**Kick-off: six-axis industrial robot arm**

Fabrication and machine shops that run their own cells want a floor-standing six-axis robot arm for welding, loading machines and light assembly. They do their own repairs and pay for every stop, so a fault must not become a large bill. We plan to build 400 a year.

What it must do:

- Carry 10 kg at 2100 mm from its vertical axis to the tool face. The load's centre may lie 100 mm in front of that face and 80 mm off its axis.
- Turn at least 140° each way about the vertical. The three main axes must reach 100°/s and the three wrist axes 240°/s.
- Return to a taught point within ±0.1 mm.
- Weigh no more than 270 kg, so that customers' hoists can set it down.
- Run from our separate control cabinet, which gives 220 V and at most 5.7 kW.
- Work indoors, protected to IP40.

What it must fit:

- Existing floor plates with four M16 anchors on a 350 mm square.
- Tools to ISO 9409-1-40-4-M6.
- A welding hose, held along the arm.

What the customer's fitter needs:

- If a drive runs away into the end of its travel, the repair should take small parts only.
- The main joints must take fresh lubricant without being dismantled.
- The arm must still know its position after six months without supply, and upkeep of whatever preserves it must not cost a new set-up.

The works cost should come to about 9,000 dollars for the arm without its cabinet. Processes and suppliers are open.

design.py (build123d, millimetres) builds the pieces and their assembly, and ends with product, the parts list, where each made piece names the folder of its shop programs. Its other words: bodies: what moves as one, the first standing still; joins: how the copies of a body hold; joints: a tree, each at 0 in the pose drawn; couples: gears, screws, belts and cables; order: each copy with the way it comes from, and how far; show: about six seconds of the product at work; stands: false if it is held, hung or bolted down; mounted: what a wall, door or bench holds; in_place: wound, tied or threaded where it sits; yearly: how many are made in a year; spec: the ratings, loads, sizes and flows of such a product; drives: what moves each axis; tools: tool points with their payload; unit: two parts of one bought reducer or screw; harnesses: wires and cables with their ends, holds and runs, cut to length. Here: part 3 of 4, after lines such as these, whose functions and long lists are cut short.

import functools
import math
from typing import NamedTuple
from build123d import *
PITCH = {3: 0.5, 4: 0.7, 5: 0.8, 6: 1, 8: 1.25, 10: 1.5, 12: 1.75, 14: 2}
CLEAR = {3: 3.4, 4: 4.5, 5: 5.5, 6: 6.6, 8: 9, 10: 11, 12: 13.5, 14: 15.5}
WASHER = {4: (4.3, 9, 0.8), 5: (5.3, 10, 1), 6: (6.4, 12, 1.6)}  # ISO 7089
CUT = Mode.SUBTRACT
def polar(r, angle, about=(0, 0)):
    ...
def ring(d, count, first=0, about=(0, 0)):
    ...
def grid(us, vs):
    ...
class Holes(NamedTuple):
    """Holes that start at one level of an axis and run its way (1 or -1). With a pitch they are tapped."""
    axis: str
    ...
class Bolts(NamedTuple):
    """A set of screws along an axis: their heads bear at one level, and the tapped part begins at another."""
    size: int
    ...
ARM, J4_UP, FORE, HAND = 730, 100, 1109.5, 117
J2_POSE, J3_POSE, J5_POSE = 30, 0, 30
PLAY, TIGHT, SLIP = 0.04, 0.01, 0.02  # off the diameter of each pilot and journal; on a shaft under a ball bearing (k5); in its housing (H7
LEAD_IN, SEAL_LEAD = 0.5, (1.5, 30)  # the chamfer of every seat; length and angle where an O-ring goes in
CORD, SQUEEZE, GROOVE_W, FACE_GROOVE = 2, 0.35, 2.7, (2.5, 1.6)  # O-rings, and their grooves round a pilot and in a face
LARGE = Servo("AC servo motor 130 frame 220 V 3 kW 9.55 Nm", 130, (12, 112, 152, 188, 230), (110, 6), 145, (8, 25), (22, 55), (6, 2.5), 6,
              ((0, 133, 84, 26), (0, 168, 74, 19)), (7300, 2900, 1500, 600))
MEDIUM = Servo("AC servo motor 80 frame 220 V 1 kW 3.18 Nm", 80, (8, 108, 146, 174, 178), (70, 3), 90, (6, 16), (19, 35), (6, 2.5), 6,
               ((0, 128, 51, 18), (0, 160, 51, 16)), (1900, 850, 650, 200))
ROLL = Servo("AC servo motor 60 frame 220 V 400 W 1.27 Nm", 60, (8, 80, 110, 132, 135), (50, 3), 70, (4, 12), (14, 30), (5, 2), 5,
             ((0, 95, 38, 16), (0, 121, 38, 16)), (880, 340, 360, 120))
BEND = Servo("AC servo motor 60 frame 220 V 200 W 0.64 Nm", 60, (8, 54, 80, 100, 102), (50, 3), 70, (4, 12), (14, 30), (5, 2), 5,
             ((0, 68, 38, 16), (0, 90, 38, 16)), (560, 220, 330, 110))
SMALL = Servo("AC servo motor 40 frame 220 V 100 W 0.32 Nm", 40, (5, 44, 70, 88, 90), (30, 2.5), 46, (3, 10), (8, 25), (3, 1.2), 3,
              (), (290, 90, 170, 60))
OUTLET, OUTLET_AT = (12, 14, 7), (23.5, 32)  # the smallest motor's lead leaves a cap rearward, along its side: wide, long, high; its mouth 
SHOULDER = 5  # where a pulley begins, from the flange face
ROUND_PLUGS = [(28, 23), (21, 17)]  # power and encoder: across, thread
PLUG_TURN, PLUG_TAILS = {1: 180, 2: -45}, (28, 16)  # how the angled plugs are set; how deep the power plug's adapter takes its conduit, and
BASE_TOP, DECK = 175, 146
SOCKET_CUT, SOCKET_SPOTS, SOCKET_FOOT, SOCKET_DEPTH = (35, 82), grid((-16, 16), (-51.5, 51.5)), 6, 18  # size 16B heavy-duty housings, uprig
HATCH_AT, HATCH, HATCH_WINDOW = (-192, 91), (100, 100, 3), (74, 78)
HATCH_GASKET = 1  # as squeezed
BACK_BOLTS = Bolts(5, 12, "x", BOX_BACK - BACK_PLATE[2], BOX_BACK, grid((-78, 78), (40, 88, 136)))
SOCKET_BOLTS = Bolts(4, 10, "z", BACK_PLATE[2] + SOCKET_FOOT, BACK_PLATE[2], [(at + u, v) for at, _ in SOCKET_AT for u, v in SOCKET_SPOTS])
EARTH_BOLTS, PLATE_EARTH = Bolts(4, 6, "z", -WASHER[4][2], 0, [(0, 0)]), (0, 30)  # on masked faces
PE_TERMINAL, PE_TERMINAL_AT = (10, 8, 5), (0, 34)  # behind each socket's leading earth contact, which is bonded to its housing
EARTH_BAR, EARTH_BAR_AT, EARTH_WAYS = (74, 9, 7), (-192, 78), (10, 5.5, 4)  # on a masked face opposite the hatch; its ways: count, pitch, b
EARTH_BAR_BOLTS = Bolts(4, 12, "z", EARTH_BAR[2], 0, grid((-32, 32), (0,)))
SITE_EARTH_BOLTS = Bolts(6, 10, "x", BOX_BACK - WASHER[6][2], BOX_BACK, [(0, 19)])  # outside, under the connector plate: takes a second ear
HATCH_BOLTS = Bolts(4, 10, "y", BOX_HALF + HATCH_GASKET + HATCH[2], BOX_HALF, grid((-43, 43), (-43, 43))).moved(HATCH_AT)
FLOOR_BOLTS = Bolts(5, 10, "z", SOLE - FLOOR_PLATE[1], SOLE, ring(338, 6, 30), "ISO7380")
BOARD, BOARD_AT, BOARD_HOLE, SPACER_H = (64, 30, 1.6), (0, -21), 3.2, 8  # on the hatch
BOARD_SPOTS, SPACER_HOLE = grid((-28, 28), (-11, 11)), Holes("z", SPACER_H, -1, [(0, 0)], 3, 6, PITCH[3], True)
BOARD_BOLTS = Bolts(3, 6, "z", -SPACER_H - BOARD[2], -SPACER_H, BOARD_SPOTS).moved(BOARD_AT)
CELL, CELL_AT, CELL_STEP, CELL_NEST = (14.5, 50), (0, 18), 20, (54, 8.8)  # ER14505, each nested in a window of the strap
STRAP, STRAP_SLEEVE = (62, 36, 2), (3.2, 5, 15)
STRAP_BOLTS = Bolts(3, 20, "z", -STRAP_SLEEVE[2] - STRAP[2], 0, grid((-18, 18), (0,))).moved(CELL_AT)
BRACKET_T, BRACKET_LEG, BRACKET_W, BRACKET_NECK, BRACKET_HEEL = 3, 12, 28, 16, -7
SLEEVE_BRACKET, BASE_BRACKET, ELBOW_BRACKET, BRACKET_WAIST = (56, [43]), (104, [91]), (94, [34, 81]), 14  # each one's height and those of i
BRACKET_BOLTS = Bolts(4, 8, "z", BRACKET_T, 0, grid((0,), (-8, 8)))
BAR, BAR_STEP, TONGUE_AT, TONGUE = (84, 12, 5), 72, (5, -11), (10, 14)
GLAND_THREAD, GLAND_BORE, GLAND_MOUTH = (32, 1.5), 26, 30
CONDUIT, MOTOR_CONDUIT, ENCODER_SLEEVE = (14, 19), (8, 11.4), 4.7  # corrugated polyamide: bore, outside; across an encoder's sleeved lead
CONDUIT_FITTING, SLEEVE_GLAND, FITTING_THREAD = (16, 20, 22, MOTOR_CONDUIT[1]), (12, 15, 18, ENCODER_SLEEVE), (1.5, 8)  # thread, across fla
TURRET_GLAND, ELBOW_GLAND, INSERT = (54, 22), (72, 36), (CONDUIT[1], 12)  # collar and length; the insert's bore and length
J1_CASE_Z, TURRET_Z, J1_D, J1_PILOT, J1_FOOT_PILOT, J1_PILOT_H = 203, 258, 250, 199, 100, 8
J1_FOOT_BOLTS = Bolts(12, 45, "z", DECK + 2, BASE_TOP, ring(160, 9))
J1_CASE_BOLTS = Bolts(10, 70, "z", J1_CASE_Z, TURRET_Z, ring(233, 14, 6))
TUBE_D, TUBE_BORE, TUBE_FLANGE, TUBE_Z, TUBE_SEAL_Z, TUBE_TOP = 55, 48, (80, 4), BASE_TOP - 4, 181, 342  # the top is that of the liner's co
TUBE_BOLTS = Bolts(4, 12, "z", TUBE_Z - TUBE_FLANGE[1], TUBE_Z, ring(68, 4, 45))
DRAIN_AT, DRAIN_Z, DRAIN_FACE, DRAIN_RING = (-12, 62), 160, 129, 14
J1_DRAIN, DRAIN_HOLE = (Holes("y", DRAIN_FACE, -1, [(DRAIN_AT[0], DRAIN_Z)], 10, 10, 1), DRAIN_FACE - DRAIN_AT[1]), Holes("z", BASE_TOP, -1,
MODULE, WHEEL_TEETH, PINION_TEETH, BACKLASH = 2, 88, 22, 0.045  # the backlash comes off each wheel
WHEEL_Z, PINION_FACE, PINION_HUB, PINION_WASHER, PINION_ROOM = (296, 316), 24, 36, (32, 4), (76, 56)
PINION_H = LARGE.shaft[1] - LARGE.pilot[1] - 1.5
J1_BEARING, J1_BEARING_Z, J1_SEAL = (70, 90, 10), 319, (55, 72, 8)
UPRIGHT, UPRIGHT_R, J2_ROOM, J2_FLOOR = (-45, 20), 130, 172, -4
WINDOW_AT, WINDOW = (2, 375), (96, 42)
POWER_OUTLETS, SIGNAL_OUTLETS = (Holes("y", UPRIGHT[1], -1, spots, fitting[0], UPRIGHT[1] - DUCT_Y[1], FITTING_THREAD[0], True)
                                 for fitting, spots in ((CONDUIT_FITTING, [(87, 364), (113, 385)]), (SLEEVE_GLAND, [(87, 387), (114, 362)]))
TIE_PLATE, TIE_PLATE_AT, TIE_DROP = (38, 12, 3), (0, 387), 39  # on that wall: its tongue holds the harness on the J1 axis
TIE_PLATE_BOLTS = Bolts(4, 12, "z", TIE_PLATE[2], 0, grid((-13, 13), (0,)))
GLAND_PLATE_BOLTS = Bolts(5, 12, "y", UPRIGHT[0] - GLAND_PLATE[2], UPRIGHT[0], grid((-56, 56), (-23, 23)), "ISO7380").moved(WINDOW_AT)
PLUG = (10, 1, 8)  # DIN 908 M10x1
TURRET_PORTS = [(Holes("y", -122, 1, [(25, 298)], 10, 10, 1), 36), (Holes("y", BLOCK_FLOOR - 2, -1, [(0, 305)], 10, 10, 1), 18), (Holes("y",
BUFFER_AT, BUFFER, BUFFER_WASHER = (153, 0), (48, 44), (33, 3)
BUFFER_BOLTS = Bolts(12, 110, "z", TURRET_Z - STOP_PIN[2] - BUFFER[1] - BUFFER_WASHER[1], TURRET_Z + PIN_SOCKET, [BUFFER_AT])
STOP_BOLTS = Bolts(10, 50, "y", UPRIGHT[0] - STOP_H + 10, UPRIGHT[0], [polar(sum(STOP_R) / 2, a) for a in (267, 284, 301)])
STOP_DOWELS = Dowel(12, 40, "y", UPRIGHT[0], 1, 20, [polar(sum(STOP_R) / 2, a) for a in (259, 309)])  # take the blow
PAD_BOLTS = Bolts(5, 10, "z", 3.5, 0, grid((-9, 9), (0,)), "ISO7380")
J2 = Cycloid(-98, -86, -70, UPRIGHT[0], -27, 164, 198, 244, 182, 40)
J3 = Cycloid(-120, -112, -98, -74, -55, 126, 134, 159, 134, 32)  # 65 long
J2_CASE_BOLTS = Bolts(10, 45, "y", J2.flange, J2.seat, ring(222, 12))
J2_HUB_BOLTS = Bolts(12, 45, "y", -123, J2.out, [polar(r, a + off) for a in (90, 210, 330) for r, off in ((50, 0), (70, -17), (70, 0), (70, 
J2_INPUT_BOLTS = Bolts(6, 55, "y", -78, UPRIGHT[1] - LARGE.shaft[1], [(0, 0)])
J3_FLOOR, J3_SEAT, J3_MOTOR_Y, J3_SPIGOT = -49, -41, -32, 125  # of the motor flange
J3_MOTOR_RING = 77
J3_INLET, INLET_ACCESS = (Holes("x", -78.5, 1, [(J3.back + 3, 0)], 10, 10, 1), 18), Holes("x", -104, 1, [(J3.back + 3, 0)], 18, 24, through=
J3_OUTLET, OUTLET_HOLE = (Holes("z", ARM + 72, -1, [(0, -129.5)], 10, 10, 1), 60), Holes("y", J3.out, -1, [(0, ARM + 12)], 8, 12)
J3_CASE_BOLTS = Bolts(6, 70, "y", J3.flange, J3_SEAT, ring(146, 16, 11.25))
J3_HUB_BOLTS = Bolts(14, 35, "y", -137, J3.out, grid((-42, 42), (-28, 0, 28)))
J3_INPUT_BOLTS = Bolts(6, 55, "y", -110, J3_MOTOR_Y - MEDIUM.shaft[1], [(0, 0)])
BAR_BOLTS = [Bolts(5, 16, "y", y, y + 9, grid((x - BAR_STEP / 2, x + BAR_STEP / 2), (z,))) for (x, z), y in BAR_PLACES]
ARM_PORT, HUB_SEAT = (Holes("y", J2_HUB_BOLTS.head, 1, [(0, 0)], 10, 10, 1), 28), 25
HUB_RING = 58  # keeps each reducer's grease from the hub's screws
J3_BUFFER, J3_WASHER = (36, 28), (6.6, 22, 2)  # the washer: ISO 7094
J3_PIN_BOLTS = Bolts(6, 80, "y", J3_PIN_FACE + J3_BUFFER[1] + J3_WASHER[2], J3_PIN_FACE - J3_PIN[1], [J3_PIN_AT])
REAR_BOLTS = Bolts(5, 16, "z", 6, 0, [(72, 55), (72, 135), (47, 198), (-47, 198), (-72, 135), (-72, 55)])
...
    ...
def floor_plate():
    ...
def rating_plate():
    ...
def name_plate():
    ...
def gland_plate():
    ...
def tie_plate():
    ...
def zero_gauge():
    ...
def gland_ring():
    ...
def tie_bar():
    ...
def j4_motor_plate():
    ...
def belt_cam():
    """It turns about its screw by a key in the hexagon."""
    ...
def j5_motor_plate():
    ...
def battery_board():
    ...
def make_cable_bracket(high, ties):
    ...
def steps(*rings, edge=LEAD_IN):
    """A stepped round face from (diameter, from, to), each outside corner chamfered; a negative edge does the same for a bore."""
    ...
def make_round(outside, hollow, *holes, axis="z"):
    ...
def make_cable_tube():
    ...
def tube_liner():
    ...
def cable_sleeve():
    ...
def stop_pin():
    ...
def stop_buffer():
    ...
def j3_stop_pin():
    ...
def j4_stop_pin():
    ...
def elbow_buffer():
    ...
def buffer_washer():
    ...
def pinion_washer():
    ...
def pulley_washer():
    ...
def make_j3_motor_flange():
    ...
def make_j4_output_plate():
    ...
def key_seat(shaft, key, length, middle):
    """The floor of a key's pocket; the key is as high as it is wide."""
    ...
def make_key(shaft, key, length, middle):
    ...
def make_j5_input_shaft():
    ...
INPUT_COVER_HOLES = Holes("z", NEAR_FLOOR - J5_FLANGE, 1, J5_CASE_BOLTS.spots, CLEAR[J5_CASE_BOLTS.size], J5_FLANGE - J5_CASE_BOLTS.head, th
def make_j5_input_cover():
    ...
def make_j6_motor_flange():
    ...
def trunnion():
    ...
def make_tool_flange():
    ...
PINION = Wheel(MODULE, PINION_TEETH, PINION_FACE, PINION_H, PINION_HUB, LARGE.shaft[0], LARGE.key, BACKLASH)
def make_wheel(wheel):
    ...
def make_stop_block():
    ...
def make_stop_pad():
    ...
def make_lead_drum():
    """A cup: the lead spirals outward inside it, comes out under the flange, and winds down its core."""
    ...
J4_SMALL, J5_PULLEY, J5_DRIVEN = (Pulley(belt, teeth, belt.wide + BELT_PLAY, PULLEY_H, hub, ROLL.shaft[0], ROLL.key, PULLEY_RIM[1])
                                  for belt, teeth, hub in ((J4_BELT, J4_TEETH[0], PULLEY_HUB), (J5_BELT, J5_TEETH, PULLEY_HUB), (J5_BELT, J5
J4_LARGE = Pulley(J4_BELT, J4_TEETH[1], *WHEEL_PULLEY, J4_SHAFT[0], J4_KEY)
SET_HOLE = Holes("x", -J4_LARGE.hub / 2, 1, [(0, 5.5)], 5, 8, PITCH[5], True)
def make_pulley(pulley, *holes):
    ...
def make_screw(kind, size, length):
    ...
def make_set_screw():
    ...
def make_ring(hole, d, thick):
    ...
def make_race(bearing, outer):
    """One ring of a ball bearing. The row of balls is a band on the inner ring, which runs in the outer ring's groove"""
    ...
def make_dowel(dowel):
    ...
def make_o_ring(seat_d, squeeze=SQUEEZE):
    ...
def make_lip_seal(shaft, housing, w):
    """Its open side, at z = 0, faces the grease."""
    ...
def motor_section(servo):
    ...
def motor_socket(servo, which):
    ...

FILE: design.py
@functools.cache
def make_stator(servo):
    flange, end, journal = servo.ends[0], servo.ends[1], servo.shaft[0] + 3
    with BuildPart() as stator:
        prism("z", oblong(servo.frame, servo.frame, servo.frame / 12), 0, -flange)
        prism("z", motor_section(servo), -flange, -end)
        turned("z", [(0, 0), (servo.pilot[0] / 2 - PLAY / 2, 0), *steps((servo.pilot[0] - PLAY, 0, servo.pilot[1]))[2:], (0, servo.pilot[1])])
        if servo is LARGE:
            groove("z", servo.pilot[0], servo.pilot[1] / 2)
        if servo is SMALL:
            prism("z", oblong(OUTLET[0], 2 * OUTLET[2], 2.5, (0, servo.frame / 2)), -OUTLET_AT[1], OUTLET[1] - OUTLET_AT[1])
        prism("z", disc(journal), servo.pilot[1], -end, mode=CUT)
        prism("z", disc(servo.frame / 2 + 1), -flange - 4, 6 - end, mode=CUT)
        drill(servo.bolts().clear())
    return stator.part


@functools.cache
def make_brake(servo):
    start, end = servo.ends[1:3]
    with BuildPart() as brake:
        prism("z", motor_section(servo), -start, -end)
        if servo.sockets:
            motor_socket(servo, 0)
        prism("z", disc(servo.shaft[0] + 5), -start, -end, mode=CUT)
        prism("z", disc(0.6 * servo.frame + 2), -start, -start - 9, mode=CUT)
    return brake.part


@functools.cache
def make_encoder(servo):
    start, end, cap = servo.ends[2:]
    with BuildPart() as encoder:
        prism("z", motor_section(servo), -start, -end)
        turned("z", [(0, -end), (0.35 * servo.frame, -end), (0.35 * servo.frame, -cap, (cap - end) / 4), (0, -cap)])
        if servo.sockets:
            motor_socket(servo, 1)
        prism("z", disc(0.6 * servo.frame), -start, 4 - cap, mode=CUT)
    return encoder.part


def shoulder(servo):
    return servo.pilot[1] + 2


def end_hole(servo):
    return Holes("z", servo.shaft[1], -1, [(0, 0)], servo.end_screw, 2.7 * servo.end_screw, PITCH[servo.end_screw])


@functools.cache
def make_rotor(servo):
    flange, stator, brake = servo.ends[:3]
    with BuildPart() as rotor:
        prism("z", keyed(servo.shaft[0] - 0.02, (servo.key[0] - 0.02, servo.key[1])), shoulder(servo), servo.shaft[1])
        prism("z", disc(servo.shaft[0] + 3 - PLAY), shoulder(servo), -brake - 6)
        prism("z", disc(servo.frame / 2), -flange - 4.1, 6.1 - stator)  # magnets
        prism("z", disc(0.6 * servo.frame), -stator - 4, -stator - 8.7)  # brake disc
        prism("z", disc(servo.frame / 2), -brake - 6, -brake - 8)  # code disc
        drill(end_hole(servo))
    return rotor.part


def make_angled_plug(d, thread, tail, lead_d):
    with BuildPart() as plug:
        turned("z", [(0, 6), (thread / 2, 6), (thread / 2, 0), (d / 2, 0), (d / 2, 8), (d / 2 - 2, 8), (d / 2 - 2, d + 2, 3), (0, d + 2)])
        prism("x", disc(d - 9, (0, d / 2 + 4)), 0, d + 4 + tail)
        bore("x", lead_d + 0.4, d + 4 + tail, d + 4, (0, d / 2 + 4))
    return plug.part


def make_j1_carrier():
    with BuildPart() as carrier:
        turned("z", steps((J1_FOOT_PILOT - PLAY, TUBE_Z, BASE_TOP), (J1_PILOT, BASE_TOP, J1_CASE_Z - 0.1), (168 - PLAY, J1_CASE_Z - 0.1, 240.1), (180 - PLAY, 240.1, TURRET_Z + 6))
               + steps((TUBE_D, TUBE_Z, 190), (TUBE_D + 3, 190, 230), (J1_BEARING[0] + PLAY, 230, 245), (82, 245, TURRET_Z + 6), edge=-LEAD_IN)[::-1])
        drill(J1_FOOT_BOLTS.tapped(), TUBE_BOLTS.tapped())
        prism("z", disc(DRAIN_HOLE.d, DRAIN_AT), BASE_TOP, TURRET_Z + 6, mode=CUT)  # the grease's way down through cranks and discs
    return carrier.part


def make_j1_case():
    top = TURRET_Z + J1_PILOT_H
    with BuildPart() as case:
        turned("z", steps((J1_D, J1_CASE_Z, TURRET_Z), (J1_PILOT - PLAY, TURRET_Z, top)) + steps((168, J1_CASE_Z, 240), (180, 240, top), edge=-LEAD_IN)[::-1])
        groove("z", J1_PILOT, TURRET_Z + J1_PILOT_H / 2)
        drill(J1_CASE_BOLTS.clear())
    return case.part

def make_j1_centre_gear():
    d, top = J1_BEARING[0], J1_BEARING_Z + J1_BEARING[2]
    with BuildPart() as gear:
        turned("z", [(0, 230.1), *steps((d, 230.1, 246), (80, 246, 264), (d + 5, 264, J1_BEARING_Z), (d + TIGHT, J1_BEARING_Z, top)), (0, top)])
        prism("z", toothed(MODULE, WHEEL_TEETH, BACKLASH), *WHEEL_Z)
        prism("z", disc(TUBE_D + 3), 200, top, mode=CUT)
    return gear.part


def make_cycloid_case(unit, bolts):
    with BuildPart() as case:
        turned("y", steps((unit.body_d, unit.front, unit.flange), (unit.flange_d, unit.flange, unit.seat), (unit.pilot_d - PLAY, unit.seat, unit.back), edge=1)
               + steps((unit.carrier_d, unit.front, unit.flange), (unit.carrier_d - 8, unit.flange, unit.seat), (unit.carrier_d, unit.seat, unit.back), edge=-LEAD_IN)[::-1])
        groove("y", unit.pilot_d, unit.seat + 4)
        drill(bolts.clear())
    return case.part


def make_cycloid_carrier(unit, bolts):
    d, waist = unit.carrier_d - PLAY, (unit.flange - 0.1, unit.seat + 0.1)
    with BuildPart() as carrier:
        turned("y", steps((d, unit.out, waist[0]), (d - 8, *waist), (d, waist[1], unit.back)) + steps((unit.input_d + 2, unit.out, unit.back), edge=-LEAD_IN)[::-1])
        drill(bolts.tapped())
    return carrier.part


def make_input_gear(unit, servo, bolts):
    """On its motor's shaft; the pinion at its tip drives the reducer's crank gears, and is drawn without its teeth"""
    end, tip = servo.shaft[1], servo.shaft[1] + bolts.joint - bolts.head
    with BuildPart() as gear:
        turned("z", [(0, shoulder(servo) + 1), *steps((unit.input_d, shoulder(servo) + 1, end + 4), (unit.input_d - 12, end + 4, tip)), (0, tip)])
        prism("z", keyed(servo.shaft[0], servo.key, 0.3), 0, end, mode=CUT)
        prism("z", disc(CLEAR[bolts.size]), end, tip, mode=CUT)
    return gear.part


def make_j4_carrier():
    d, face, seal = J4_CARRIER - PLAY, J4_END - J4_REGISTER - 1, NOSE_IN + J4_SEAL[2]
    with BuildPart() as carrier:
        turned("x", steps((J4_NECK[0] - PLAY, NOSE_IN, J4_NECK[1] + 0.3), (J4_BOSS - PLAY, J4_NECK[1] + 0.3, NOSE), (d + 8, NOSE, 232), (d - 4, 232, 246), (d, 246, face))
               + steps((J4_SEAL[1], NOSE_IN, seal), (J4_SEAL[0], seal, 232), (58, 232, 246), (J4_SEAL[0], 246, face), edge=-LEAD_IN)[::-1])
        drill(J4_NOSE_BOLTS.clear(), J4_NOSE_BOLTS.seats(14, 10), J4_PASSAGES)
        drill(*[grease_port(port, length + 16)[2] for port, length in ELBOW_PORTS], place=Pos(0, 0, -J4_UP))
        for seat_d, x in J4_RINGS:
            groove("x", seat_d, x)
    return carrier.part


def make_j4_case():
    hollow = steps((J4_CARRIER + 8, NOSE + 1, 232.1), (J4_CARRIER - 4, 232.1, 245.9), (J4_CARRIER, 245.9, J4_END), edge=-LEAD_IN)
    return make_round(steps((J4_D, NOSE + 1, J4_END)), hollow, ROOT_THREADS, J4_DOWEL.pressed(), axis="x")


def make_j4_input():
    journal = J4_SEAL[0] - PLAY
    with BuildPart() as shaft:
        turned("x", [(0, J4_PULLEY_X), *steps((journal, J4_PULLEY_X, 232.1), (56, 232.1, 245.9), (journal, 245.9, ROOT - 2)), (0, ROOT - 2)])
        prism("x", keyed(J4_SHAFT[0] - 0.02, (J4_KEY[0] - 0.02, J4_KEY[1])), J4_PULLEY_X - J4_LARGE.long, J4_PULLEY_X)
        prism("x", disc(J4_SHAFT[1]), 0, ROOT, mode=CUT)
    return shaft.part


def make_j5_case():
    with BuildPart() as case:
        turned("y", steps((J5_D, J5_FLANGE, NEAR_FLOOR), (J5_PILOT - PLAY, NEAR_FLOOR, -CHEEK_IN + 1))
               + steps((COVER_SPIGOT, J5_FLANGE, -54.6), (46, -54.6, -49.4), (64, -49.4, -44), (J5_OUT_D, -44, -CHEEK_IN + 1), edge=-0.3)[::-1])
        drill(J5_CASE_BOLTS.clear())
    return case.part


def make_j5_output():
    with BuildPart() as output:
        turned("y", [(0, -49.3), *steps((64 - PLAY, -49.3, -44.1), (J5_OUT_D - PLAY, -44.1, J5_OUT)), (0, J5_OUT)])
        bore("y", STUB_BEARING[1] + SLIP, -49.3, NEAR_FLOOR - STUB_Z + 0.1)
        prism("y", disc(STUB_BEARING[1] - 3), -45, NEAR_FLOOR - STUB_Z + 1, mode=CUT)
        drill(J5_OUT_BOLTS.tapped(10), J5_DOWEL.pressed())
    return output.part


def make_j5_generator():
    low, high = GENERATOR_Z
    with BuildPart() as generator:
        turned("z", steps((46 - PLAY, low, low + 5), (20, low + 5, high), edge=0.3) + steps((GENERATOR_BORE, low, high), edge=-0.3)[::-1])
        prism("z", keyed(GENERATOR_BORE, GENERATOR_KEY, 0.3), low, high, mode=CUT)
    return generator.part


def make_j6_case():
    flange, end = J6_CASE_BOLTS.head, J6_RING_BOLTS.joint
    hollow = steps((J6_PILOT, J6_SEAT, J6_SEAT + 2.3), (J6_OUT_D, J6_SEAT + 2.3, end), edge=-0.3)
    return make_round(steps((J6_D, J6_SEAT, flange), (J6_BODY, flange, end)), hollow, J6_CASE_BOLTS.clear(), J6_RING_BOLTS.tapped(), axis="x")


def make_j6_ring():
    """The outer ring of the unit's crossed-roller bearing."""
    back = J6_RING_BOLTS.joint
    return make_round(steps((J6_BODY, back, J6_FRONT)), steps((48, back, 94), (J6_OUT_D, 94, J6_FRONT), edge=-0.3), J6_RING_BOLTS.clear(), axis="x")


def make_j6_output():
    d, back, race, floor = J6_OUT_D - PLAY, J6_SEAT + 2.5, J6_RING_BOLTS.joint + 0.1, J6_OUT - FACE_GROOVE[1]
    with BuildPart() as output:  # flexible spline and the crossed-roller bearing's inner ring
        turned("x", steps((d, back, race), (48 - PLAY, race, 93.9), (d, 93.9, J6_OUT), edge=0.3)
               + steps((J6_OUT_D - 2, back, 86), (J6_ACCESS, 86, floor), (J6_ACCESS + 2 * CORD, floor, J6_OUT), edge=-0.2)[::-1])
        drill(FLANGE_BOLTS.tapped(), J6_DOWEL.pressed())
    return output.part


def make_j6_generator():
    end = SMALL.shaft[1]
    with BuildPart() as generator:
        turned("z", [(0, shoulder(SMALL) + 0.5), *steps((J6_SEAL[0], shoulder(SMALL) + 0.5, 13), (J6_OUT_D - 2.1, 13, 21), (18, 21, end + 2)), (0, end + 2)])
        prism("z", keyed(SMALL.shaft[0], SMALL.key, 0.3), 0, end, mode=CUT)
        prism("z", disc(CLEAR[SMALL.end_screw]), end, end + 2, mode=CUT)
    return generator.part


def make_belt(small, large, centres):
    with BuildPart() as belt:  # its back; the teeth lie in the pulleys' grooves
        for out, mode in ((small.belt.back, Mode.ADD), (0.02, CUT)):
            prism("z", wrap(small.tip / 2 + out, centres, large.tip / 2 + out), 0, small.belt.wide, mode=mode)
    return belt.part


def make_gland(collar, length):
    with BuildPart() as gland:
        turned("z", steps((GLAND_THREAD[0], -8, 0), (collar, 0, 4), (38, 4, length - 9), (42, length - 9, length), edge=1) + steps((GLAND_BORE, -8, 2), (GLAND_MOUTH, 2, length), edge=-1)[::-1])
        prism("z", pierced(figure(ring(52, 6), 3), disc(36)), 4, length / 3 + 3)
    return gland.part


def make_fitting(thread, flats, high, grip):
    """A conduit fitting or a cable gland, as tightened."""
    with BuildPart() as fitting:
        turned("z", [(0, -FITTING_THREAD[1]), *steps((thread, -FITTING_THREAD[1], 0), (flats - 1, 0, high)), (0, high)])
        with BuildSketch():
            RegularPolygon(flats / 2, 6, major_radius=False)
        extrude(amount=5)
        turned("z", [(0, -FITTING_THREAD[1]), *steps((0.65 * thread, -FITTING_THREAD[1], 6), (grip, 6, high), edge=-0.3), (0, high)], mode=CUT)
    return fitting.part


def make_earth_bar():
    (count, pitch, d), high = EARTH_WAYS, EARTH_BAR[2]
    with BuildPart() as bar:
        prism("z", oblong(*EARTH_BAR[:2]), 0, high)
        for x in (pitch * (k - (count - 1) / 2) for k in range(count)):
            prism("y", disc(d, (x, high / 2)), -EARTH_BAR[1], EARTH_BAR[1], mode=CUT)
            prism("z", disc(d + 0.5, (x, 0)), high, high + 3)  # its clamping screws
        drill(EARTH_BAR_BOLTS.clear())
    return bar.part


def make_socket():
    with BuildPart() as housing:
        prism("z", oblong(43, 113, 4), 0, SOCKET_FOOT)
        prism("z", oblong(43, 93, 5), SOCKET_FOOT, 28)
        prism("z", oblong(35, 84, 2), 16, 28, mode=CUT)
        for side, y in grid((-1, 1), (-30, 30)):  # pins for the hood's levers
            prism("x", disc(6, (y, 18)), side * 20, side * 25.5)
        prism("z", oblong(SOCKET_CUT[0] - 1, SOCKET_CUT[1] - 4, 2), 0, -SOCKET_DEPTH)  # crimp insert
        prism("z", oblong(*PE_TERMINAL[:2], 1, PE_TERMINAL_AT), -SOCKET_DEPTH, -SOCKET_DEPTH - PE_TERMINAL[2])
        drill(Holes("z", SOCKET_FOOT, -1, SOCKET_SPOTS, CLEAR[4], SOCKET_FOOT, through=True))
    return housing.part


def make_lead_clip():
    (reach, wide, t), r = CLIP, LEAD_D / 2
    with BuildPart() as clip:
        prism("z", oblong(wide, reach + wide / 2, at=(0, (reach - wide / 2) / 2)), 0, 2 * t)
        prism("x", disc(LEAD_D + 2 * t, (reach, r + 2 * t)), -wide / 2, wide / 2)
        prism("x", disc(LEAD_D - 0.1, (reach, r + 2 * t)), -wide / 2, wide / 2, mode=CUT)
        drill(CLIP_BOLTS.clear())
    return clip.part


def make_spacer():
    with BuildPart() as spacer:
        prism("z", figure(ring(6.3, 6)), 0, SPACER_H)
        prism("z", disc(3), 0, -HATCH[2])
        drill(SPACER_HOLE)
    return spacer.part


def make_cell():
    with BuildPart() as cell:
        turned("x", [(0, -CELL[1] / 2), *steps((CELL[0], -CELL[1] / 2, CELL[1] / 2)), (0, CELL[1] / 2)])
    return cell.part


# ---- Screws: for each kind, the body that carries a set, the set's place, and the set
# Those of the reducers and stops are of class 12.9, and all but the earth screws go in with thread locker, which is no piece
END_BOLTS = Bolts(5, 12, "z", PULLEY_H + END_WASHER[1], ROLL.shaft[1] - SHOULDER, [(0, 0)], "ISO7380")
PINION_BOLTS = Bolts(6, 16, "z", PINION_H + PINION_WASHER[1], LARGE.shaft[1] - shoulder(LARGE), [(0, 0)], "ISO7380")
AT_PINION = AT_MOTOR[1] * Pos(0, 0, shoulder(LARGE))
AT_J4_PULLEY = AT_J4 * seat("x", J4_PULLEY_X, -1)
J4_BELT_Z, J5_BELT_Z = (SHOULDER + PULLEY_H - PULLEY_RIM[1] - BELT_PLAY / 2 - belt.wide for belt in (J4_BELT, J5_BELT))


def plug_in(port):
    return Bolts(PLUG[0], PLUG[2], port.axis, port.at, port.at + port.way, port.spots, "DIN908")


SCREWS = {
    "Plate screw": [("base", Pos(), BACK_BOLTS)],
    "Socket screw": [("base", AT_BACK, SOCKET_BOLTS)],
    "Earth screw": [(body, place, EARTH_BOLTS) for body, place in zip(("base", "upper arm"), AT_EARTH)],
    "Earth bar screw": [("base", AT_EARTH_BAR, EARTH_BAR_BOLTS)],
    "Site earth screw": [("base", Pos(), SITE_EARTH_BOLTS)],
    "Gauge screw": [("base", AT_GAUGE, GAUGE_BOLTS)],
    "Hatch screw": [("base", Pos(), HATCH_BOLTS)],
    "Board screw": [("base", AT_HATCH, BOARD_BOLTS)],
    "Strap screw": [("base", AT_HATCH, STRAP_BOLTS)],
    "Floor screw": [("base", Pos(), FLOOR_BOLTS)],
    "J1 carrier screw": [("base", Pos(), J1_FOOT_BOLTS)],
    "Tube screw": [("base", Pos(), TUBE_BOLTS)],
    "Bracket screw": [(body, place, BRACKET_BOLTS) for body, place in zip(("base", "elbow", "elbow"), AT_BRACKET)],
    "Tie plate screw": [("turret", AT_TIE_PLATE, TIE_PLATE_BOLTS)],
    "J1 case screw": [("turret", Pos(), J1_CASE_BOLTS)],
    "Buffer screw": [("turret", Pos(), BUFFER_BOLTS)],
    "Large motor screw": [("turret", AT_MOTOR[k], LARGE.bolts()) for k in (1, 2)],
    "Pinion screw": [("J1 rotor", AT_PINION, PINION_BOLTS)],
    "J2 case screw": [("turret", AT_J2, J2_CASE_BOLTS)],
    "J2 input screw": [("J2 rotor", AT_J2, J2_INPUT_BOLTS)],
    "Stop screw": [("turret", AT_J2, STOP_BOLTS)],
    "Pad screw": [("turret", AT_J2 * place, PAD_BOLTS) for place in AT_PAD],
    "Gland plate screw": [("turret", Pos(), GLAND_PLATE_BOLTS)],
    "J2 hub screw": [("upper arm", AT_ARM, J2_HUB_BOLTS)],
    "J3 hub screw": [("upper arm", AT_ARM_TOP, J3_HUB_BOLTS)],
    "J3 stop screw": [("upper arm", AT_ARM, J3_PIN_BOLTS)],
    "Tie bar screw": [("upper arm", AT_ARM, bolts) for bolts in BAR_BOLTS],
    "J3 case screw": [("elbow", AT_ELBOW, J3_CASE_BOLTS)],
    "J3 motor screw": [("elbow", AT_MOTOR[3], MEDIUM.bolts())],
    "J3 input screw": [("J3 rotor", AT_ELBOW, J3_INPUT_BOLTS)],
    "J4 carrier screw": [("elbow", AT_J4, J4_NOSE_BOLTS)],
    "J4 stop screw": [("elbow", AT_J4, J4_PIN_BOLTS)],
    "Sleeve screw": [("forearm", AT_J4, SLEEVE_BOLTS)],
    "J4 plate screw": [("elbow", AT_ELBOW * J4_MOTOR, J4_PLATE_BOLTS)],
    "Small motor screw": [("elbow", AT_MOTOR[4], ROLL.bolts()), ("forearm", AT_MOTOR[5], BEND.bolts())],
    "Pulley screw": [(body, place, END_BOLTS) for body, place in zip(("J4 rotor", "J5 rotor", "J5 input"), AT_PULLEY)],
    "Gland ring screw": [("elbow", AT_ELBOW, GLAND_RING_BOLTS)],
    "Elbow cover screw": [("elbow", AT_ELBOW * REAR, REAR_BOLTS), ("elbow", AT_ELBOW * SIDE, SIDE_BOLTS)],
    "Forearm screw": [("forearm", AT_J4, ROOT_BOLTS)],
    "J5 plate screw": [("forearm", AT_J5 * J5_MOTOR, J5_PLATE_BOLTS)],
    "J5 case screw": [("forearm", AT_J5, J5_CASE_BOLTS)],
    "Wrist cover screw": [("forearm", AT_J5 * cheek, WRIST_COVER_BOLTS) for cheek in CHEEKS],
    "J5 output screw": [("wrist", AT_WRIST, J5_OUT_BOLTS)],
    "Trunnion screw": [("wrist", AT_WRIST, TRUNNION_BOLTS)],
    "Drum screw": [("wrist", AT_WRIST, DRUM_BOLTS)],
    "Clip screw": [("forearm", AT_J5 * CLIP_SEAT, CLIP_BOLTS)],
    "J6 motor screw": [("wrist", AT_MOTOR[6], SMALL.bolts())],
    "J6 case screw": [("wrist", AT_WRIST, J6_CASE_BOLTS)],
    "J6 ring screw": [("wrist", AT_WRIST, J6_RING_BOLTS)],
    "J6 input screw": [("J6 rotor", AT_WRIST, J6_INPUT_BOLTS)],
    "Flange screw": [("flange", AT_WRIST, FLANGE_BOLTS)],
    "Grease plug": [(body, place, plug_in(port)) for body, place, ports in (
        ("elbow", AT_ELBOW, [J3_INLET, *ELBOW_PORTS]), ("turret", Pos(), TURRET_PORTS), ("upper arm", AT_ARM, [ARM_PORT, J3_OUTLET]), ("base", Pos(), [J1_DRAIN])) for port, _ in ports],
}


def heads(name):
    return [place * mouth.location for _, place, bolts in SCREWS[name] for mouth in bolts.clear().mouths()]


def screws(name):
    bolts = SCREWS[name][0][2]
    return [place * make_screw(bolts.kind, bolts.size, bolts.length) for place in heads(name)]


def washers(name):
    sizes = WASHER[SCREWS[name][0][2].size]
    return [place * Pos(0, 0, -sizes[2]) * make_ring(*sizes) for place in heads(name)]


def copies(piece, places):
    return [place * piece for place in places]


def dowels(place, dowel):
    return copies(make_dowel(dowel), [place * mouth.location for mouth in dowel.pressed().mouths()])


def in_groove(face, axis="y", way=1):
    return seat(axis, face - way * (FACE_GROOVE[1] - CORD / 2), 1)


def at_socket(k, which):
    across, behind, mouth, _ = MOTORS[k].sockets[which]
    return AT_MOTOR[k] * seat("y", mouth, 1, (across, -behind))


def at_plug(k, which):
    return at_socket(k, which) * Rot(0, 0, PLUG_TURN[k])


if __name__ == "__main__":
    assembly = Compound(children=[
        Pos() * make_base(),  # Base-1
        AT_BACK * make_plate(connector_plate()),  # Connector plate-1
        *copies(make_socket(), AT_SOCKET),  # Base socket
        *washers("Earth screw"),  # Earth washer
        *washers("Site earth screw"),  # Site earth washer
        AT_EARTH_BAR * make_earth_bar(),  # Earth bar-1
        AT_GAUGE * make_plate(zero_gauge()),  # Zero gauge-1
        AT_HATCH * make_plate(battery_hatch()),  # Battery hatch-1
        AT_HATCH * Pos(0, 0, -HATCH_GASKET) * make_plate(hatch_gasket()),  # Hatch gasket-1
        *copies(make_spacer(), [AT_HATCH * seat("z", 0, -1, spot) for spot in BOARD_BOLTS.spots]),  # Spacer
        AT_BOARD * make_plate(battery_board()),  # Battery board-1
        *copies(make_cell(), AT_CELL),  # Cell
        AT_HATCH * seat("z", 0, -1, CELL_AT) * make_plate(cell_pad()),  # Cell pad-1
        *copies(make_ring(*STRAP_SLEEVE), [AT_HATCH * seat("z", 0, -1, spot) for spot in STRAP_BOLTS.spots]),  # Strap sleeve
        AT_HATCH * Pos(*CELL_AT, STRAP_BOLTS.head) * make_plate(battery_strap()),  # Battery strap-1
        Pos(0, 0, FLOOR_BOLTS.head) * make_plate(floor_plate()),  # Floor plate-1
        AT_RATING * make_plate(rating_plate()),  # Rating plate-1
        AT_BRACKET[0] * make_cable_bracket(*BASE_BRACKET),  # Base bracket-1

        AT_BRACKET[1] * make_cable_bracket(*ELBOW_BRACKET),  # Elbow bracket-1
        AT_BRACKET[2] * make_cable_bracket(*SLEEVE_BRACKET),  # Cable bracket-1
        Pos(*DRAIN_AT) * in_groove(BASE_TOP, "z") * make_o_ring(DRAIN_RING, 0),  # Drain O-ring-1
        Pos() * make_j1_carrier(),  # J1 carrier-1
        Pos() * make_j1_case(),  # J1 case-1
        Pos() * make_j1_centre_gear(),  # J1 centre gear-1
        Pos(0, 0, TURRET_Z + J1_PILOT_H / 2) * make_o_ring(J1_PILOT),  # J1 O-ring-1
        Pos() * make_cable_tube(),  # Cable tube-1
        Pos() * make_round(*tube_liner()),  # Tube liner-1
        Pos(0, 0, TUBE_SEAL_Z) * make_o_ring(TUBE_D),  # Tube O-ring-1
        Pos(0, 0, J1_BEARING_Z) * make_race(J1_BEARING, outer=False),  # J1 bearing inner-1
        Pos(0, 0, J1_BEARING_Z) * make_race(J1_BEARING, outer=True),  # J1 bearing outer-1
        Pos(0, 0, J1_BEARING_Z + J1_BEARING[2] + 1) * make_lip_seal(*J1_SEAL),  # Lip seal-1
        Pos() * make_turret(),  # Turret-1
        Pos(*BUFFER_AT) * make_round(*stop_pin()),  # Stop pin-1
        Pos(*BUFFER_AT) * make_round(*stop_buffer()),  # Stop buffer-1
        Pos(*BUFFER_AT, BUFFER_BOLTS.head) * make_plate(buffer_washer()),  # Buffer washer-1
        *[AT_MOTOR[k] * make_stator(LARGE) for k in (1, 2)],  # Large stator
        *[AT_MOTOR[k] * make_rotor(LARGE) for k in (1, 2)],  # Large rotor
        *[AT_MOTOR[k] * make_brake(LARGE) for k in (1, 2)],  # Large brake
        *[AT_MOTOR[k] * make_encoder(LARGE) for k in (1, 2)],  # Large encoder
        *copies(make_angled_plug(*ROUND_PLUGS[0], PLUG_TAILS[0], MOTOR_CONDUIT[1]), [at_plug(k, 0) for k in (1, 2)]),  # Power plug
        *copies(make_angled_plug(*ROUND_PLUGS[1], PLUG_TAILS[1], ENCODER_SLEEVE), [at_plug(k, 1) for k in (1, 2)]),  # Encoder plug
        *copies(make_o_ring(LARGE.pilot[0]), [AT_MOTOR[k] * Pos(0, 0, LARGE.pilot[1] / 2) for k in (1, 2)]),  # Motor O-ring
        AT_PINION * make_wheel(PINION),  # J1 pinion-1
        AT_PINION * Pos(0, 0, PINION_H) * make_plate(pinion_washer()),  # Pinion washer-1
        AT_J2 * make_cycloid_case(J2, J2_CASE_BOLTS),  # J2 case-1
        AT_ARM * make_cycloid_carrier(J2, J2_HUB_BOLTS),  # J2 carrier-1
        AT_MOTOR[2] * make_input_gear(J2, LARGE, J2_INPUT_BOLTS),  # J2 input gear-1
        AT_J2 * seat("y", J2.seat + 4, 1) * make_o_ring(J2.pilot_d),  # J2 O-ring-1
        AT_J2 * make_stop_block(),  # Stop block-1
        *dowels(AT_J2, STOP_DOWELS),  # Stop dowel
        AT_J2 * AT_PAD[0] * make_stop_pad(),  # Stop pad-1
        AT_J2 * AT_PAD[1] * make_stop_pad(),  # Rear stop pad-1
        seat("y", UPRIGHT[0], -1, WINDOW_AT) * make_plate(gland_plate()),  # Gland plate-1
        AT_TIE_PLATE * make_plate(tie_plate()),  # Tie plate-1
        *copies(make_fitting(*CONDUIT_FITTING), [mouth.location for mouth in POWER_OUTLETS.mouths()]),  # Conduit fitting
        *copies(make_fitting(*SLEEVE_GLAND), [mouth.location for mouth in SIGNAL_OUTLETS.mouths()]),  # Encoder gland
        AT_GLAND[0] * make_gland(*TURRET_GLAND),  # Turret gland-1
        *copies(make_ring(INSERT[0], GLAND_MOUTH + 1.4, INSERT[1]), [place * Pos(0, 0, 2) for place in AT_GLAND]),  # Gland insert
        AT_ARM * make_upper_arm(),  # Upper arm-1
        *copies(make_o_ring(HUB_RING, 0), [AT_ARM * in_groove(J2.out), AT_ARM_TOP * in_groove(J3.out)]),  # Hub O-ring
        *copies(make_plate(tie_bar()), AT_BAR),  # Tie bar
        AT_J3_PIN * make_round(*j3_stop_pin()),  # J3 stop pin-1
        AT_J3_PIN * make_round(*elbow_buffer()),  # Elbow buffer-1
        AT_J3_PIN * Pos(0, 0, J3_BUFFER[1]) * make_ring(*J3_WASHER),  # J3 stop washer-1
        AT_ELBOW * make_elbow_housing(),  # Elbow housing-1
        AT_J4_PIN * make_round(*j4_stop_pin()),  # J4 stop pin-1
        AT_ELBOW * make_cycloid_case(J3, J3_CASE_BOLTS),  # J3 case-1
        AT_ARM_TOP * make_cycloid_carrier(J3, J3_HUB_BOLTS),  # J3 carrier-1
        AT_MOTOR[3] * make_input_gear(J3, MEDIUM, J3_INPUT_BOLTS),  # J3 input gear-1
        AT_ELBOW * seat("y", J3.seat + 4, 1) * make_o_ring(J3.pilot_d),  # J3 O-ring-1
        AT_ELBOW * make_j3_motor_flange(),  # J3 motor flange-1
        AT_ELBOW * in_groove(J3_MOTOR_Y) * make_o_ring(J3_MOTOR_RING, 0),  # J3 motor O-ring-1
        AT_MOTOR[3] * make_stator(MEDIUM),  # J3 stator-1
        AT_MOTOR[3] * make_rotor(MEDIUM),  # J3 rotor-1
        AT_MOTOR[3] * make_brake(MEDIUM),  # J3 brake-1
        AT_MOTOR[3] * make_encoder(MEDIUM),  # J3 encoder-1
        AT_J4 * make_j4_carrier(),  # J4 carrier-1
        AT_J4 * seat("x", J4_RINGS[0][1], 1) * make_o_ring(J4_RINGS[0][0]),  # J4 neck O-ring-1
        AT_J4 * seat("x", J4_RINGS[1][1], 1) * make_o_ring(J4_RINGS[1][0]),  # J4 O-ring-1
        AT_J4 * make_j4_case(),  # J4 case-1
        AT_J4 * make_j4_input(),  # J4 input shaft-1
        AT_J4 * make_j4_output_plate(),  # J4 output plate-1
        AT_J4 * in_groove(J4_END, "x", -1) * make_o_ring(J4_FACE_RING, 0),  # J4 plate O-ring-1
        *copies(make_lip_seal(*J4_SEAL), [AT_J4 * seat("x", NOSE_IN + J4_SEAL[2], -1), AT_J4 * seat("x", J4_END - J4_REGISTER, 1)]),  # J4 lip seal
        *dowels(AT_J4, J4_DOWEL),  # J4 dowel
        AT_J4 * make_round(*cable_sleeve(), SLEEVE_BOLTS.clear(), axis="x"),  # Cable sleeve-1
        AT_J4_PULLEY * make_pulley(J4_LARGE, SET_HOLE),  # J4 reducer pulley-1
        AT_J4_PULLEY * seat("x", -J4_SHAFT[0] / 2 - 6, -1, SET_HOLE.spots[0]) * make_set_screw(),  # Set screw-1
        AT_ELBOW * J4_MOTOR * make_plate(j4_motor_plate()),  # J4 motor plate-1
        AT_ELBOW * J4_MOTOR * Pos(*CAM_AT) * make_plate(belt_cam()),  # Belt cam-1
        *washers("J4 plate screw"),  # J4 plate washer
        AT_MOTOR[4] * make_stator(ROLL),  # J4 stator-1
        AT_MOTOR[4] * make_rotor(ROLL),  # J4 rotor-1
        AT_MOTOR[4] * make_brake(ROLL),  # J4 brake-1
        AT_MOTOR[4] * make_encoder(ROLL),  # J4 encoder-1
        AT_PULLEY[0] * make_pulley(J4_SMALL),  # J4 motor pulley-1
        AT_PULLEY[1] * make_pulley(J5_PULLEY),  # J5 pulley-1
        AT_PULLEY[2] * make_pulley(J5_DRIVEN),  # J5 reducer pulley-1
        *copies(make_plate(pulley_washer()), [place * Pos(0, 0, PULLEY_H) for place in AT_PULLEY]),  # Pulley washer
        AT_ELBOW * J4_MOTOR * Pos(0, 0, J4_BELT_Z) * make_belt(J4_SMALL, J4_LARGE, (0, -J4_CENTRES)),  # J4 belt-1
        AT_ELBOW * seat("y", ELBOW_PAD_Y, -1, ELBOW_GLAND_AT) * make_plate(gland_ring()),  # Gland ring-1
        AT_GLAND[1] * make_gland(*ELBOW_GLAND),  # Elbow gland-1
        AT_ELBOW * REAR * make_rear_cover(),  # Rear cover-1
        AT_ELBOW * SIDE * make_side_cover(),  # Side cover-1
        AT_J5 * make_forearm(),  # Forearm-1
        AT_J5 * make_j5_case(),  # J5 case-1
        AT_WRIST * make_j5_output(),  # J5 output-1
        AT_INPUT * make_j5_generator(),  # J5 wave generator-1
        *dowels(AT_WRIST, J5_DOWEL),  # J5 dowel
        AT_INPUT * make_j5_input_shaft(),  # J5 input shaft-1
        AT_INPUT * key_seat(*INPUT_KEYS[0]) * make_key(*INPUT_KEYS[0]),  # Generator key-1
        AT_INPUT * key_seat(*INPUT_KEYS[1]) * make_key(*INPUT_KEYS[1]),  # Pulley key-1
        AT_INPUT * Pos(0, 0, STUB_Z) * make_race(STUB_BEARING, outer=False),  # Stub bearing inner-1
        AT_INPUT * Pos(0, 0, STUB_Z) * make_race(STUB_BEARING, outer=True),  # Stub bearing outer-1
        AT_INPUT * Pos(0, 0, INPUT_Z) * make_race(INPUT_BEARING, outer=False),  # Input bearing inner-1
        AT_INPUT * Pos(0, 0, INPUT_Z) * make_race(INPUT_BEARING, outer=True),  # Input bearing outer-1
        AT_INPUT * make_j5_input_cover(),  # J5 input cover-1
        AT_INPUT * Pos(0, 0, INPUT_SHOULDER - 0.5 - INPUT_SEAL[2]) * make_lip_seal(*INPUT_SEAL),  # J5 lip seal-1
        *copies(make_o_ring(UNIT_RING, 0), [AT_INPUT * in_groove(INPUT_COVER_HOLES.at, "z", -1), AT_WRIST * in_groove(J6_SEAT, "x")]),  # Wrist O-ring
        AT_J5 * J5_MOTOR * make_plate(j5_motor_plate()),  # J5 motor plate-1
        *washers("J5 plate screw"),  # J5 plate washer
        AT_MOTOR[5] * make_stator(BEND),  # J5 stator-1
        AT_MOTOR[5] * make_rotor(BEND),  # J5 rotor-1
        AT_MOTOR[5] * make_brake(BEND),  # J5 brake-1
        AT_MOTOR[5] * make_encoder(BEND),  # J5 encoder-1
        AT_J5 * J5_MOTOR * Pos(0, 0, J5_BELT_Z) * make_belt(J5_PULLEY, J5_PULLEY, (J5_CENTRES, 0)),  # J5 belt-1
        AT_J5 * seat("y", FAR_FLOOR, -1) * make_race(J5_BEARING, outer=False),  # J5 bearing inner-1
        AT_J5 * seat("y", FAR_FLOOR, -1) * make_race(J5_BEARING, outer=True),  # J5 bearing outer-1
        *copies(make_wrist_cover(), [AT_J5 * cheek for cheek in CHEEKS]),  # Wrist cover
        *copies(make_plate(name_plate()), [AT_J5 * cheek * Pos(0, 0, WRIST_COVER_H) for cheek in CHEEKS]),  # Name plate
        AT_WRIST * make_wrist_body(),  # Wrist body-1
        AT_WRIST * make_round(*trunnion(), TRUNNION_BOLTS.clear(), DRUM_BOLTS.tapped(), axis="y"),  # Trunnion-1
        AT_WRIST * make_lead_drum(),  # Lead drum-1
        AT_J5 * CLIP_SEAT * make_lead_clip(),  # Lead clip-1
        AT_WRIST * make_j6_motor_flange(),  # J6 motor flange-1
        AT_WRIST * seat("x", J6_SEAT + 2, -1) * make_lip_seal(*J6_SEAL),  # J6 lip seal-1
        AT_MOTOR[6] * make_stator(SMALL),  # J6 stator-1
        AT_MOTOR[6] * make_rotor(SMALL),  # J6 rotor-1
        AT_MOTOR[6] * make_brake(SMALL),  # J6 brake-1
        AT_MOTOR[6] * make_encoder(SMALL),  # J6 encoder-1
        AT_WRIST * make_j6_case(),  # J6 case-1
        AT_WRIST * make_j6_ring(),  # J6 bearing ring-1
        AT_WRIST * make_j6_output(),  # J6 output-1
        AT_MOTOR[6] * make_j6_generator(),  # J6 wave generator-1
        AT_WRIST * in_groove(J6_OUT, "x") * make_o_ring(J6_ACCESS + 2 * CORD, 0),  # Flange O-ring-1
        *dowels(AT_WRIST, J6_DOWEL),  # J6 dowel
        AT_WRIST * make_tool_flange(),  # Tool flange-1
        *screws("Plate screw"),  # Plate screw
        *screws("Socket screw"),  # Socket screw
        *screws("Earth screw"),  # Earth screw
        *screws("Earth bar screw"),  # Earth bar screw
        *screws("Site earth screw"),  # Site earth screw
        *screws("Gauge screw"),  # Gauge screw
        *screws("Hatch screw"),  # Hatch screw
        *screws("Board screw"),  # Board screw
        *screws("Strap screw"),  # Strap screw
        *screws("Floor screw"),  # Floor screw
        *screws("J1 carrier screw"),  # J1 carrier screw
        *screws("Tube screw"),  # Tube screw
        *screws("Bracket screw"),  # Bracket screw
        *screws("Tie plate screw"),  # Tie plate screw
        *screws("J1 case screw"),  # J1 case screw
        *screws("Buffer screw"),  # Buffer screw
        *screws("Large motor screw"),  # Large motor screw
        *screws("Pinion screw"),  # Pinion screw
        *screws("J2 case screw"),  # J2 case screw
        *screws("J2 input screw"),  # J2 input screw
        *screws("Stop screw"),  # Stop screw
        *screws("Pad screw"),  # Pad screw
        *screws("Gland plate screw"),  # Gland plate screw
        *screws("J2 hub screw"),  # J2 hub screw
        *screws("J3 hub screw"),  # J3 hub screw
        *screws("J3 stop screw"),  # J3 stop screw
        *screws("Tie bar screw"),  # Tie bar screw
        *screws("J3 case screw"),  # J3 case screw
        *screws("J3 motor screw"),  # J3 motor screw
        *screws("J3 input screw"),  # J3 input screw
        *screws("J4 carrier screw"),  # J4 carrier screw
        *screws("J4 stop screw"),  # J4 stop screw
        *screws("Sleeve screw"),  # Sleeve screw
        *screws("J4 plate screw"),  # J4 plate screw
        *screws("Small motor screw"),  # Small motor screw
        *screws("Pulley screw"),  # Pulley screw
        *screws("Gland ring screw"),  # Gland ring screw
        *screws("Elbow cover screw"),  # Elbow cover screw
        *screws("Forearm screw"),  # Forearm screw
        *screws("J5 plate screw"),  # J5 plate screw
        *screws("J5 case screw"),  # J5 case screw
        *screws("Wrist cover screw"),  # Wrist cover screw
        *screws("J5 output screw"),  # J5 output screw
        *screws("Trunnion screw"),  # Trunnion screw
        *screws("Drum screw"),  # Drum screw
        *screws("Clip screw"),  # Clip screw
        *screws("J6 motor screw"),  # J6 motor screw
        *screws("J6 case screw"),  # J6 case screw
        *screws("J6 ring screw"),  # J6 ring screw
        *screws("J6 input screw"),  # J6 input screw
        *screws("Flange screw"),  # Flange screw
        *screws("Grease plug"),  # Grease plug
    ])


# ---- Wiring
# It crosses J1 and J4 along their axes, J5 in a coil, and J2 and J3 in a loop from each gland into the arm's open hub. Outside the castings the phases run in conduit, from fitting to fitting
MOTOR_NAME = {1: ("Large", 1), 2: ("Large", 2), 3: ("J3", 1), 4: ("J4", 1), 5: ("J5", 1), 6: ("J6", 1)}
MOTOR_PARTS = ("stator", "rotor", "brake", "encoder")
LEADS = {1: ("2.5 mm2", 11.5, 0.8, "M23 6"), 2: ("2.5 mm2", 11.5, 0.8, "M23 6"), 3: ("0.75 mm2", 5.2, 0.45, "Mini-Fit 2x3"),
         4: ("0.5 mm2", 2.6, 0.3, "Micro-Fit 2x3"), 5: ("AWG22", 1.5, 0.3, "Micro-Fit 2x3"), 6: ("AWG22", 1.0, 0.25, "Micro-Fit 2x3")}  # phase wire, its amps, the brake's amps, plug
ARM_AXES, WRIST_AXES = (1, 2, 3, 4), (5, 6)
SIGNAL_PLUG = "Micro-Fit 2x4"  # latched: 5 V pair, data pair, screen, battery pair
TRUNK, BRANCH = 8, 5  # from a bundle's middle to what it is tied to


def motor(k, *parts):
    return [f"{MOTOR_NAME[k][0]} {part}-{MOTOR_NAME[k][1]}" for part in parts or MOTOR_PARTS]


def point(place, x=0, y=0, z=0):
    return [round(v, 3) for v in (place * Pos(x, y, z)).position]


def heading(place, x=0, y=0, z=0):
    return [round(v, 6) for v in (place * Pos(x, y, z)).position - place.position]


def led(place, *points):
    return [point(place, *p) for p in points]


def hold(place, at, along, **by):
    return {**by, "at": point(place, *at), "along": heading(place, *along)}


def on_bracket(n, radius, way, tie=0):
    name, (_, ties) = (("Base", BASE_BRACKET), ("Elbow", ELBOW_BRACKET), ("Cable", SLEEVE_BRACKET))[n]
    return hold(AT_BRACKET[n], (BRACKET_LEG + BRACKET_T + radius, 0, ties[tie]), (0, 0, way), tie=f"{name} bracket-1")


def in_fittings(name, outlets, fitting):
    return {f"{name.lower()} {k + 1}": hold(mouth.location, (0, 0, fitting[2] - 6), (0, 0, 1), by=f"{name}-{k + 1}") for k, mouth in enumerate(outlets.mouths())}


def motor_end(k, which):
    servo = MOTORS[k]
    end = {"on": motor(k, "brake", "encoder")[which], "by": (LEADS[k][3], "M17 7" if servo is LARGE else SIGNAL_PLUG)[which]}
    if servo is LARGE:
        place, d = at_plug(k, which), ROUND_PLUGS[which][0]
        return {**end, "drawn": f"{('Power', 'Encoder')[which]} plug-{k}", "at": point(place, d + 4, 0, d / 2 + 4), "out": heading(place, 1), "fitted_in_place": True}
    place = at_socket(k, which)
    return {**end, "at": point(place), "out": heading(place, z=1), "row": heading(place, 1), "keyed": f"label J{k}", "after": "J5 plate screw-4"}


def base_end(n, keyed):
    place = AT_SOCKET[n - 1]
    return {"on": "Connector plate-1", "drawn": f"Base socket-{n}", "by": "heavy-duty 40", "amps": 16, "keyed": keyed, "at": point(place, z=-SOCKET_DEPTH), "out": heading(place, z=-1)}


def earth_end(n, *out):
    place = AT_EARTH[n - 1]
    return {"on": f"Earth screw-{n}", "by": f"ring M{EARTH_BOLTS.size}", "at": point(place), "out": heading(place, *out), "row": heading(place, z=-1)}


def leading_earth(n):
    """The terminal of a socket's PE contact, which makes first and breaks last."""
    place = AT_SOCKET[n - 1] * Pos(*PE_TERMINAL_AT, -SOCKET_DEPTH - PE_TERMINAL[2])
    return {"on": f"Base socket-{n}", "by": "ferrule", "at": point(place), "out": heading(place, z=-1)}


def parting_ends(way, mate):
    """Inside the elbow the wrist's leads part, so that the J4 belt, the J4 reducer and the forearm come off."""
    return {name: {"body": "elbow", "by": plug, "at": point(AT_ELBOW, 38, y, 108), "out": heading(AT_ELBOW * Rot(0, 0, -15), way), "row": heading(AT_ELBOW, z=1), "mates": f"{mate}.{name}"}
            for name, plug, y in (("wrist power", "Micro-Fit 2x6", 12), ("wrist signals", "Micro-Fit 2x7", 25))}


def cheek_plugs(way, mate):
    """The J6 motor comes with its lead, whose power and signal plugs meet the harness under the far cover."""
    return {name: {"body": "forearm", "by": plug, "at": point(AT_J5, -102, 63, z), "out": heading(AT_J5, way), "row": heading(AT_J5, z=1), "keyed": "label J6", "mates": f"{mate}.{name}"}
            for name, plug, z in (("motor 6", LEADS[6][3], 37), ("encoder 6", SIGNAL_PLUG, 22))}


def coil(count=12):
    """The J6 lead's way from the drum outward to the clip."""
    start, end = J5_POSE + DRUM_TIE[0], 450
    turns = [(polar(39, start + (end - start) * k / count, (-6, 0)), DRUM_TIE[1] - 20 * k / count) for k in range(2, count + 1)]
    return led(AT_J5, *[(x, y, z) for (x, z), y in turns])


def base_pins(k):
    """The end and first pin of an axis's power, signal and battery leads."""
    return ("power", 6 * k - 5), ("signals", 6 * k - 5), ("battery", 2 * k - 1)


def parting_pins(k):
    n = WRIST_AXES.index(k)
    return ("wrist power", 6 * n + 1), ("wrist signals", 7 * n + 1), ("wrist signals", 7 * n + 6)


def motor_pins(k):
    return (f"motor {k}", 1), (f"encoder {k}", 1), (f"encoder {k}", 6)


def outlet_pins(k):
    return ("outlet", 1), ("outlet", 7), ("outlet", 12)


def motor_ends(axes):
    return {f"{kind} {k}": motor_end(k, which) for which, kind in enumerate(("motor", "encoder")) for k in axes}


def motor_wires(k, *stations):
    def pins(kind, n):
        return [f"earth bar.{k}" if (end, n) == ("power", 3) else f"{end}.{first + n}" for end, first in (station(k)[kind] for station in stations)]

    size, amps, brake, _ = LEADS[k]
    power = [("U", size, "brown", amps), ("V", size, "black", amps), ("W", size, "grey", amps), ("PE", size, "green-yellow", 0), ("brake+", "AWG24", "orange", brake), ("brake-", "AWG24", "blue", brake)]
    return [*([net if net == "PE" else f"J{k} {net}", *pins(0, n), f"{gauge} PTFE flex 600 V {colour}", load] for n, (net, gauge, colour, load) in enumerate(power)),
            *([net, *pins(2, n), f"AWG26 PTFE flex {colour}", 0.001] for n, (net, colour) in enumerate((("BAT+", "red"), ("BAT-", "black"))))]


def encoder_cable(k, *stations):
    (start, a), (end, b) = (station(k)[1] for station in stations)
    cores = [("+5V", "red", 0.12), ("0V", "black", 0.12), ("data+", "blue", 0.02), ("data-", "white", 0.02), ("screen", "grey", 0)]  # its drain wire is earthed in the cabinet
    return {"kind": "4x0.14 screened PTFE robot cable, two twisted pairs and a drain wire", "d": 3.2, "from": start, "to": end,
            "cores": [[f"J{k} {net}", str(a + n), str(b + n), colour, amps] for n, (net, colour, amps) in enumerate(cores)]}


def braided(*via):
    return {"via": list(via), "cover": "braid"}


def piped(bore_d, *via):
    return {"via": list(via), "cover": f"conduit {bore_d}"}


def sleeved(*via):
    return {"via": list(via), "cover": "sleeve"}


def cell_lead(n, side, length):
    place = AT_CELL[n - 1] * Pos(side * CELL[1] / 2, 0, 0)
    return {"name": f"Cell lead {n}", "after": "Battery strap-1",
            "ends": {"cell": {"on": f"Cell-{n}", "by": "lead", "at": point(place), "out": heading(place, side), "row": heading(place, y=1), "pitch": 2},
                     "board": {"board": "Battery board-1", "ref": f"J{n}", "keyed": "either cell suits either socket"}},
            "runs": [["cell", length, *led(place, (7 * side, 0, -10), (0, -12, -24)), "board"]],
            "wires": [[f"CELL{n}", "cell.1", "board.1", "AWG26 red", 0.001], ["BAT-", "cell.2", "board.2", "AWG26 black", 0.001]]}

# The controller stands in a cabinet of its own (6 kVA) with the mains switch and fuses, and its two cables end at the base's sockets.
# Motors: one servo drive each, three phases of 220 V, 11.5, 11.5, 5.2, 2.6, 1.5 and 1 A and three times that for seconds; power socket, six pins an axis: U, V, W, one left empty, brake.
# The controller keeps each motor under its reducer's peak torque, and all six together under the cabinet's rating.
# Brakes: 24 V, 2.9 A in all, one output of each drive; they close by their springs.
# Encoders: 5 V, 0.12 A and an RS-485 pair from each drive; signal socket, one screened cable an axis, its screen on a pin of its own in every plug.
# Encoder backup: 3.6 V, 0.2 mA, from two cells, each through a fuse and a diode on the battery board.
# Earth: from the leading PE contact of each socket to a bar on the base, and from there a wire to each motor, the connector plate and the upper arm; a screw outside on the base takes a second lead.
# Turret, elbow, forearm and wrist are earthed by the motors that are screwed to them.
# Stop: the buttons on cabinet and pendant and the gate of the robot's fence open two contactors in series, which cut the drives' supply and the brakes' 24 V.
HARNESSES = [
    {"name": "Arm", "after": "Forearm screw-6",
     "ends": {"power": base_end(2, "pin insert"), "signals": base_end(1, "socket insert"), "battery": {"board": "Battery board-1", "ref": "J3"},
              "power earth": leading_earth(2), "signals earth": leading_earth(1), "plate earth": earth_end(1, 0, -1), "arm earth": earth_end(2, -0.4, -1),
              "earth bar": {"on": "Earth bar-1", "by": "ferrule", "at": point(AT_EARTH_BAR, 0, -EARTH_BAR[1] / 2, EARTH_BAR[2] / 2), "out": heading(AT_EARTH_BAR, y=-1), "row": heading(AT_EARTH_BAR, 1),
                            "pitch": EARTH_WAYS[1]},
              **motor_ends(ARM_AXES), **parting_ends(-1, "Wrist")},
     "holds": {"inlet": hold(Pos(), (-150, 0, 62), (1, 0, -0.5)),
               "base": on_bracket(0, TRUNK, -1),
               "window": hold(AT_TIE_PLATE, (0, -TIE_DROP, TIE_PLATE[2] + TRUNK), (0, 1, 0), tie="Tie plate-1"),
               "duct": hold(Pos(), (42, -6, WINDOW_AT[1]), (1, 0, 0)),
               **in_fittings("Conduit fitting", POWER_OUTLETS, CONDUIT_FITTING), **in_fittings("Encoder gland", SIGNAL_OUTLETS, SLEEVE_GLAND),
               "turret gland": hold(AT_GLAND[0], (0, 0, 2 + INSERT[1] / 2), (0, 0, 1), by="Gland insert-1", after="Gland insert-1"),
               "lower bar": hold(AT_BAR[0], (*TONGUE_AT, BAR[2] + CONDUIT[1] / 2), (0, -1, 0), tie="Tie bar-1"),
               "upper bar": hold(AT_BAR[1], (*TONGUE_AT, BAR[2] + CONDUIT[1] / 2), (0.25, -1, 0), tie="Tie bar-2"),
               "elbow gland": hold(AT_GLAND[1], (0, 0, 2 + INSERT[1] / 2), (0, 0, -1), by="Gland insert-2", after="Gland insert-2"),
               "elbow": on_bracket(1, BRANCH + 1, 1), "drum": on_bracket(1, BRANCH - 0.5, 1, tie=1)},
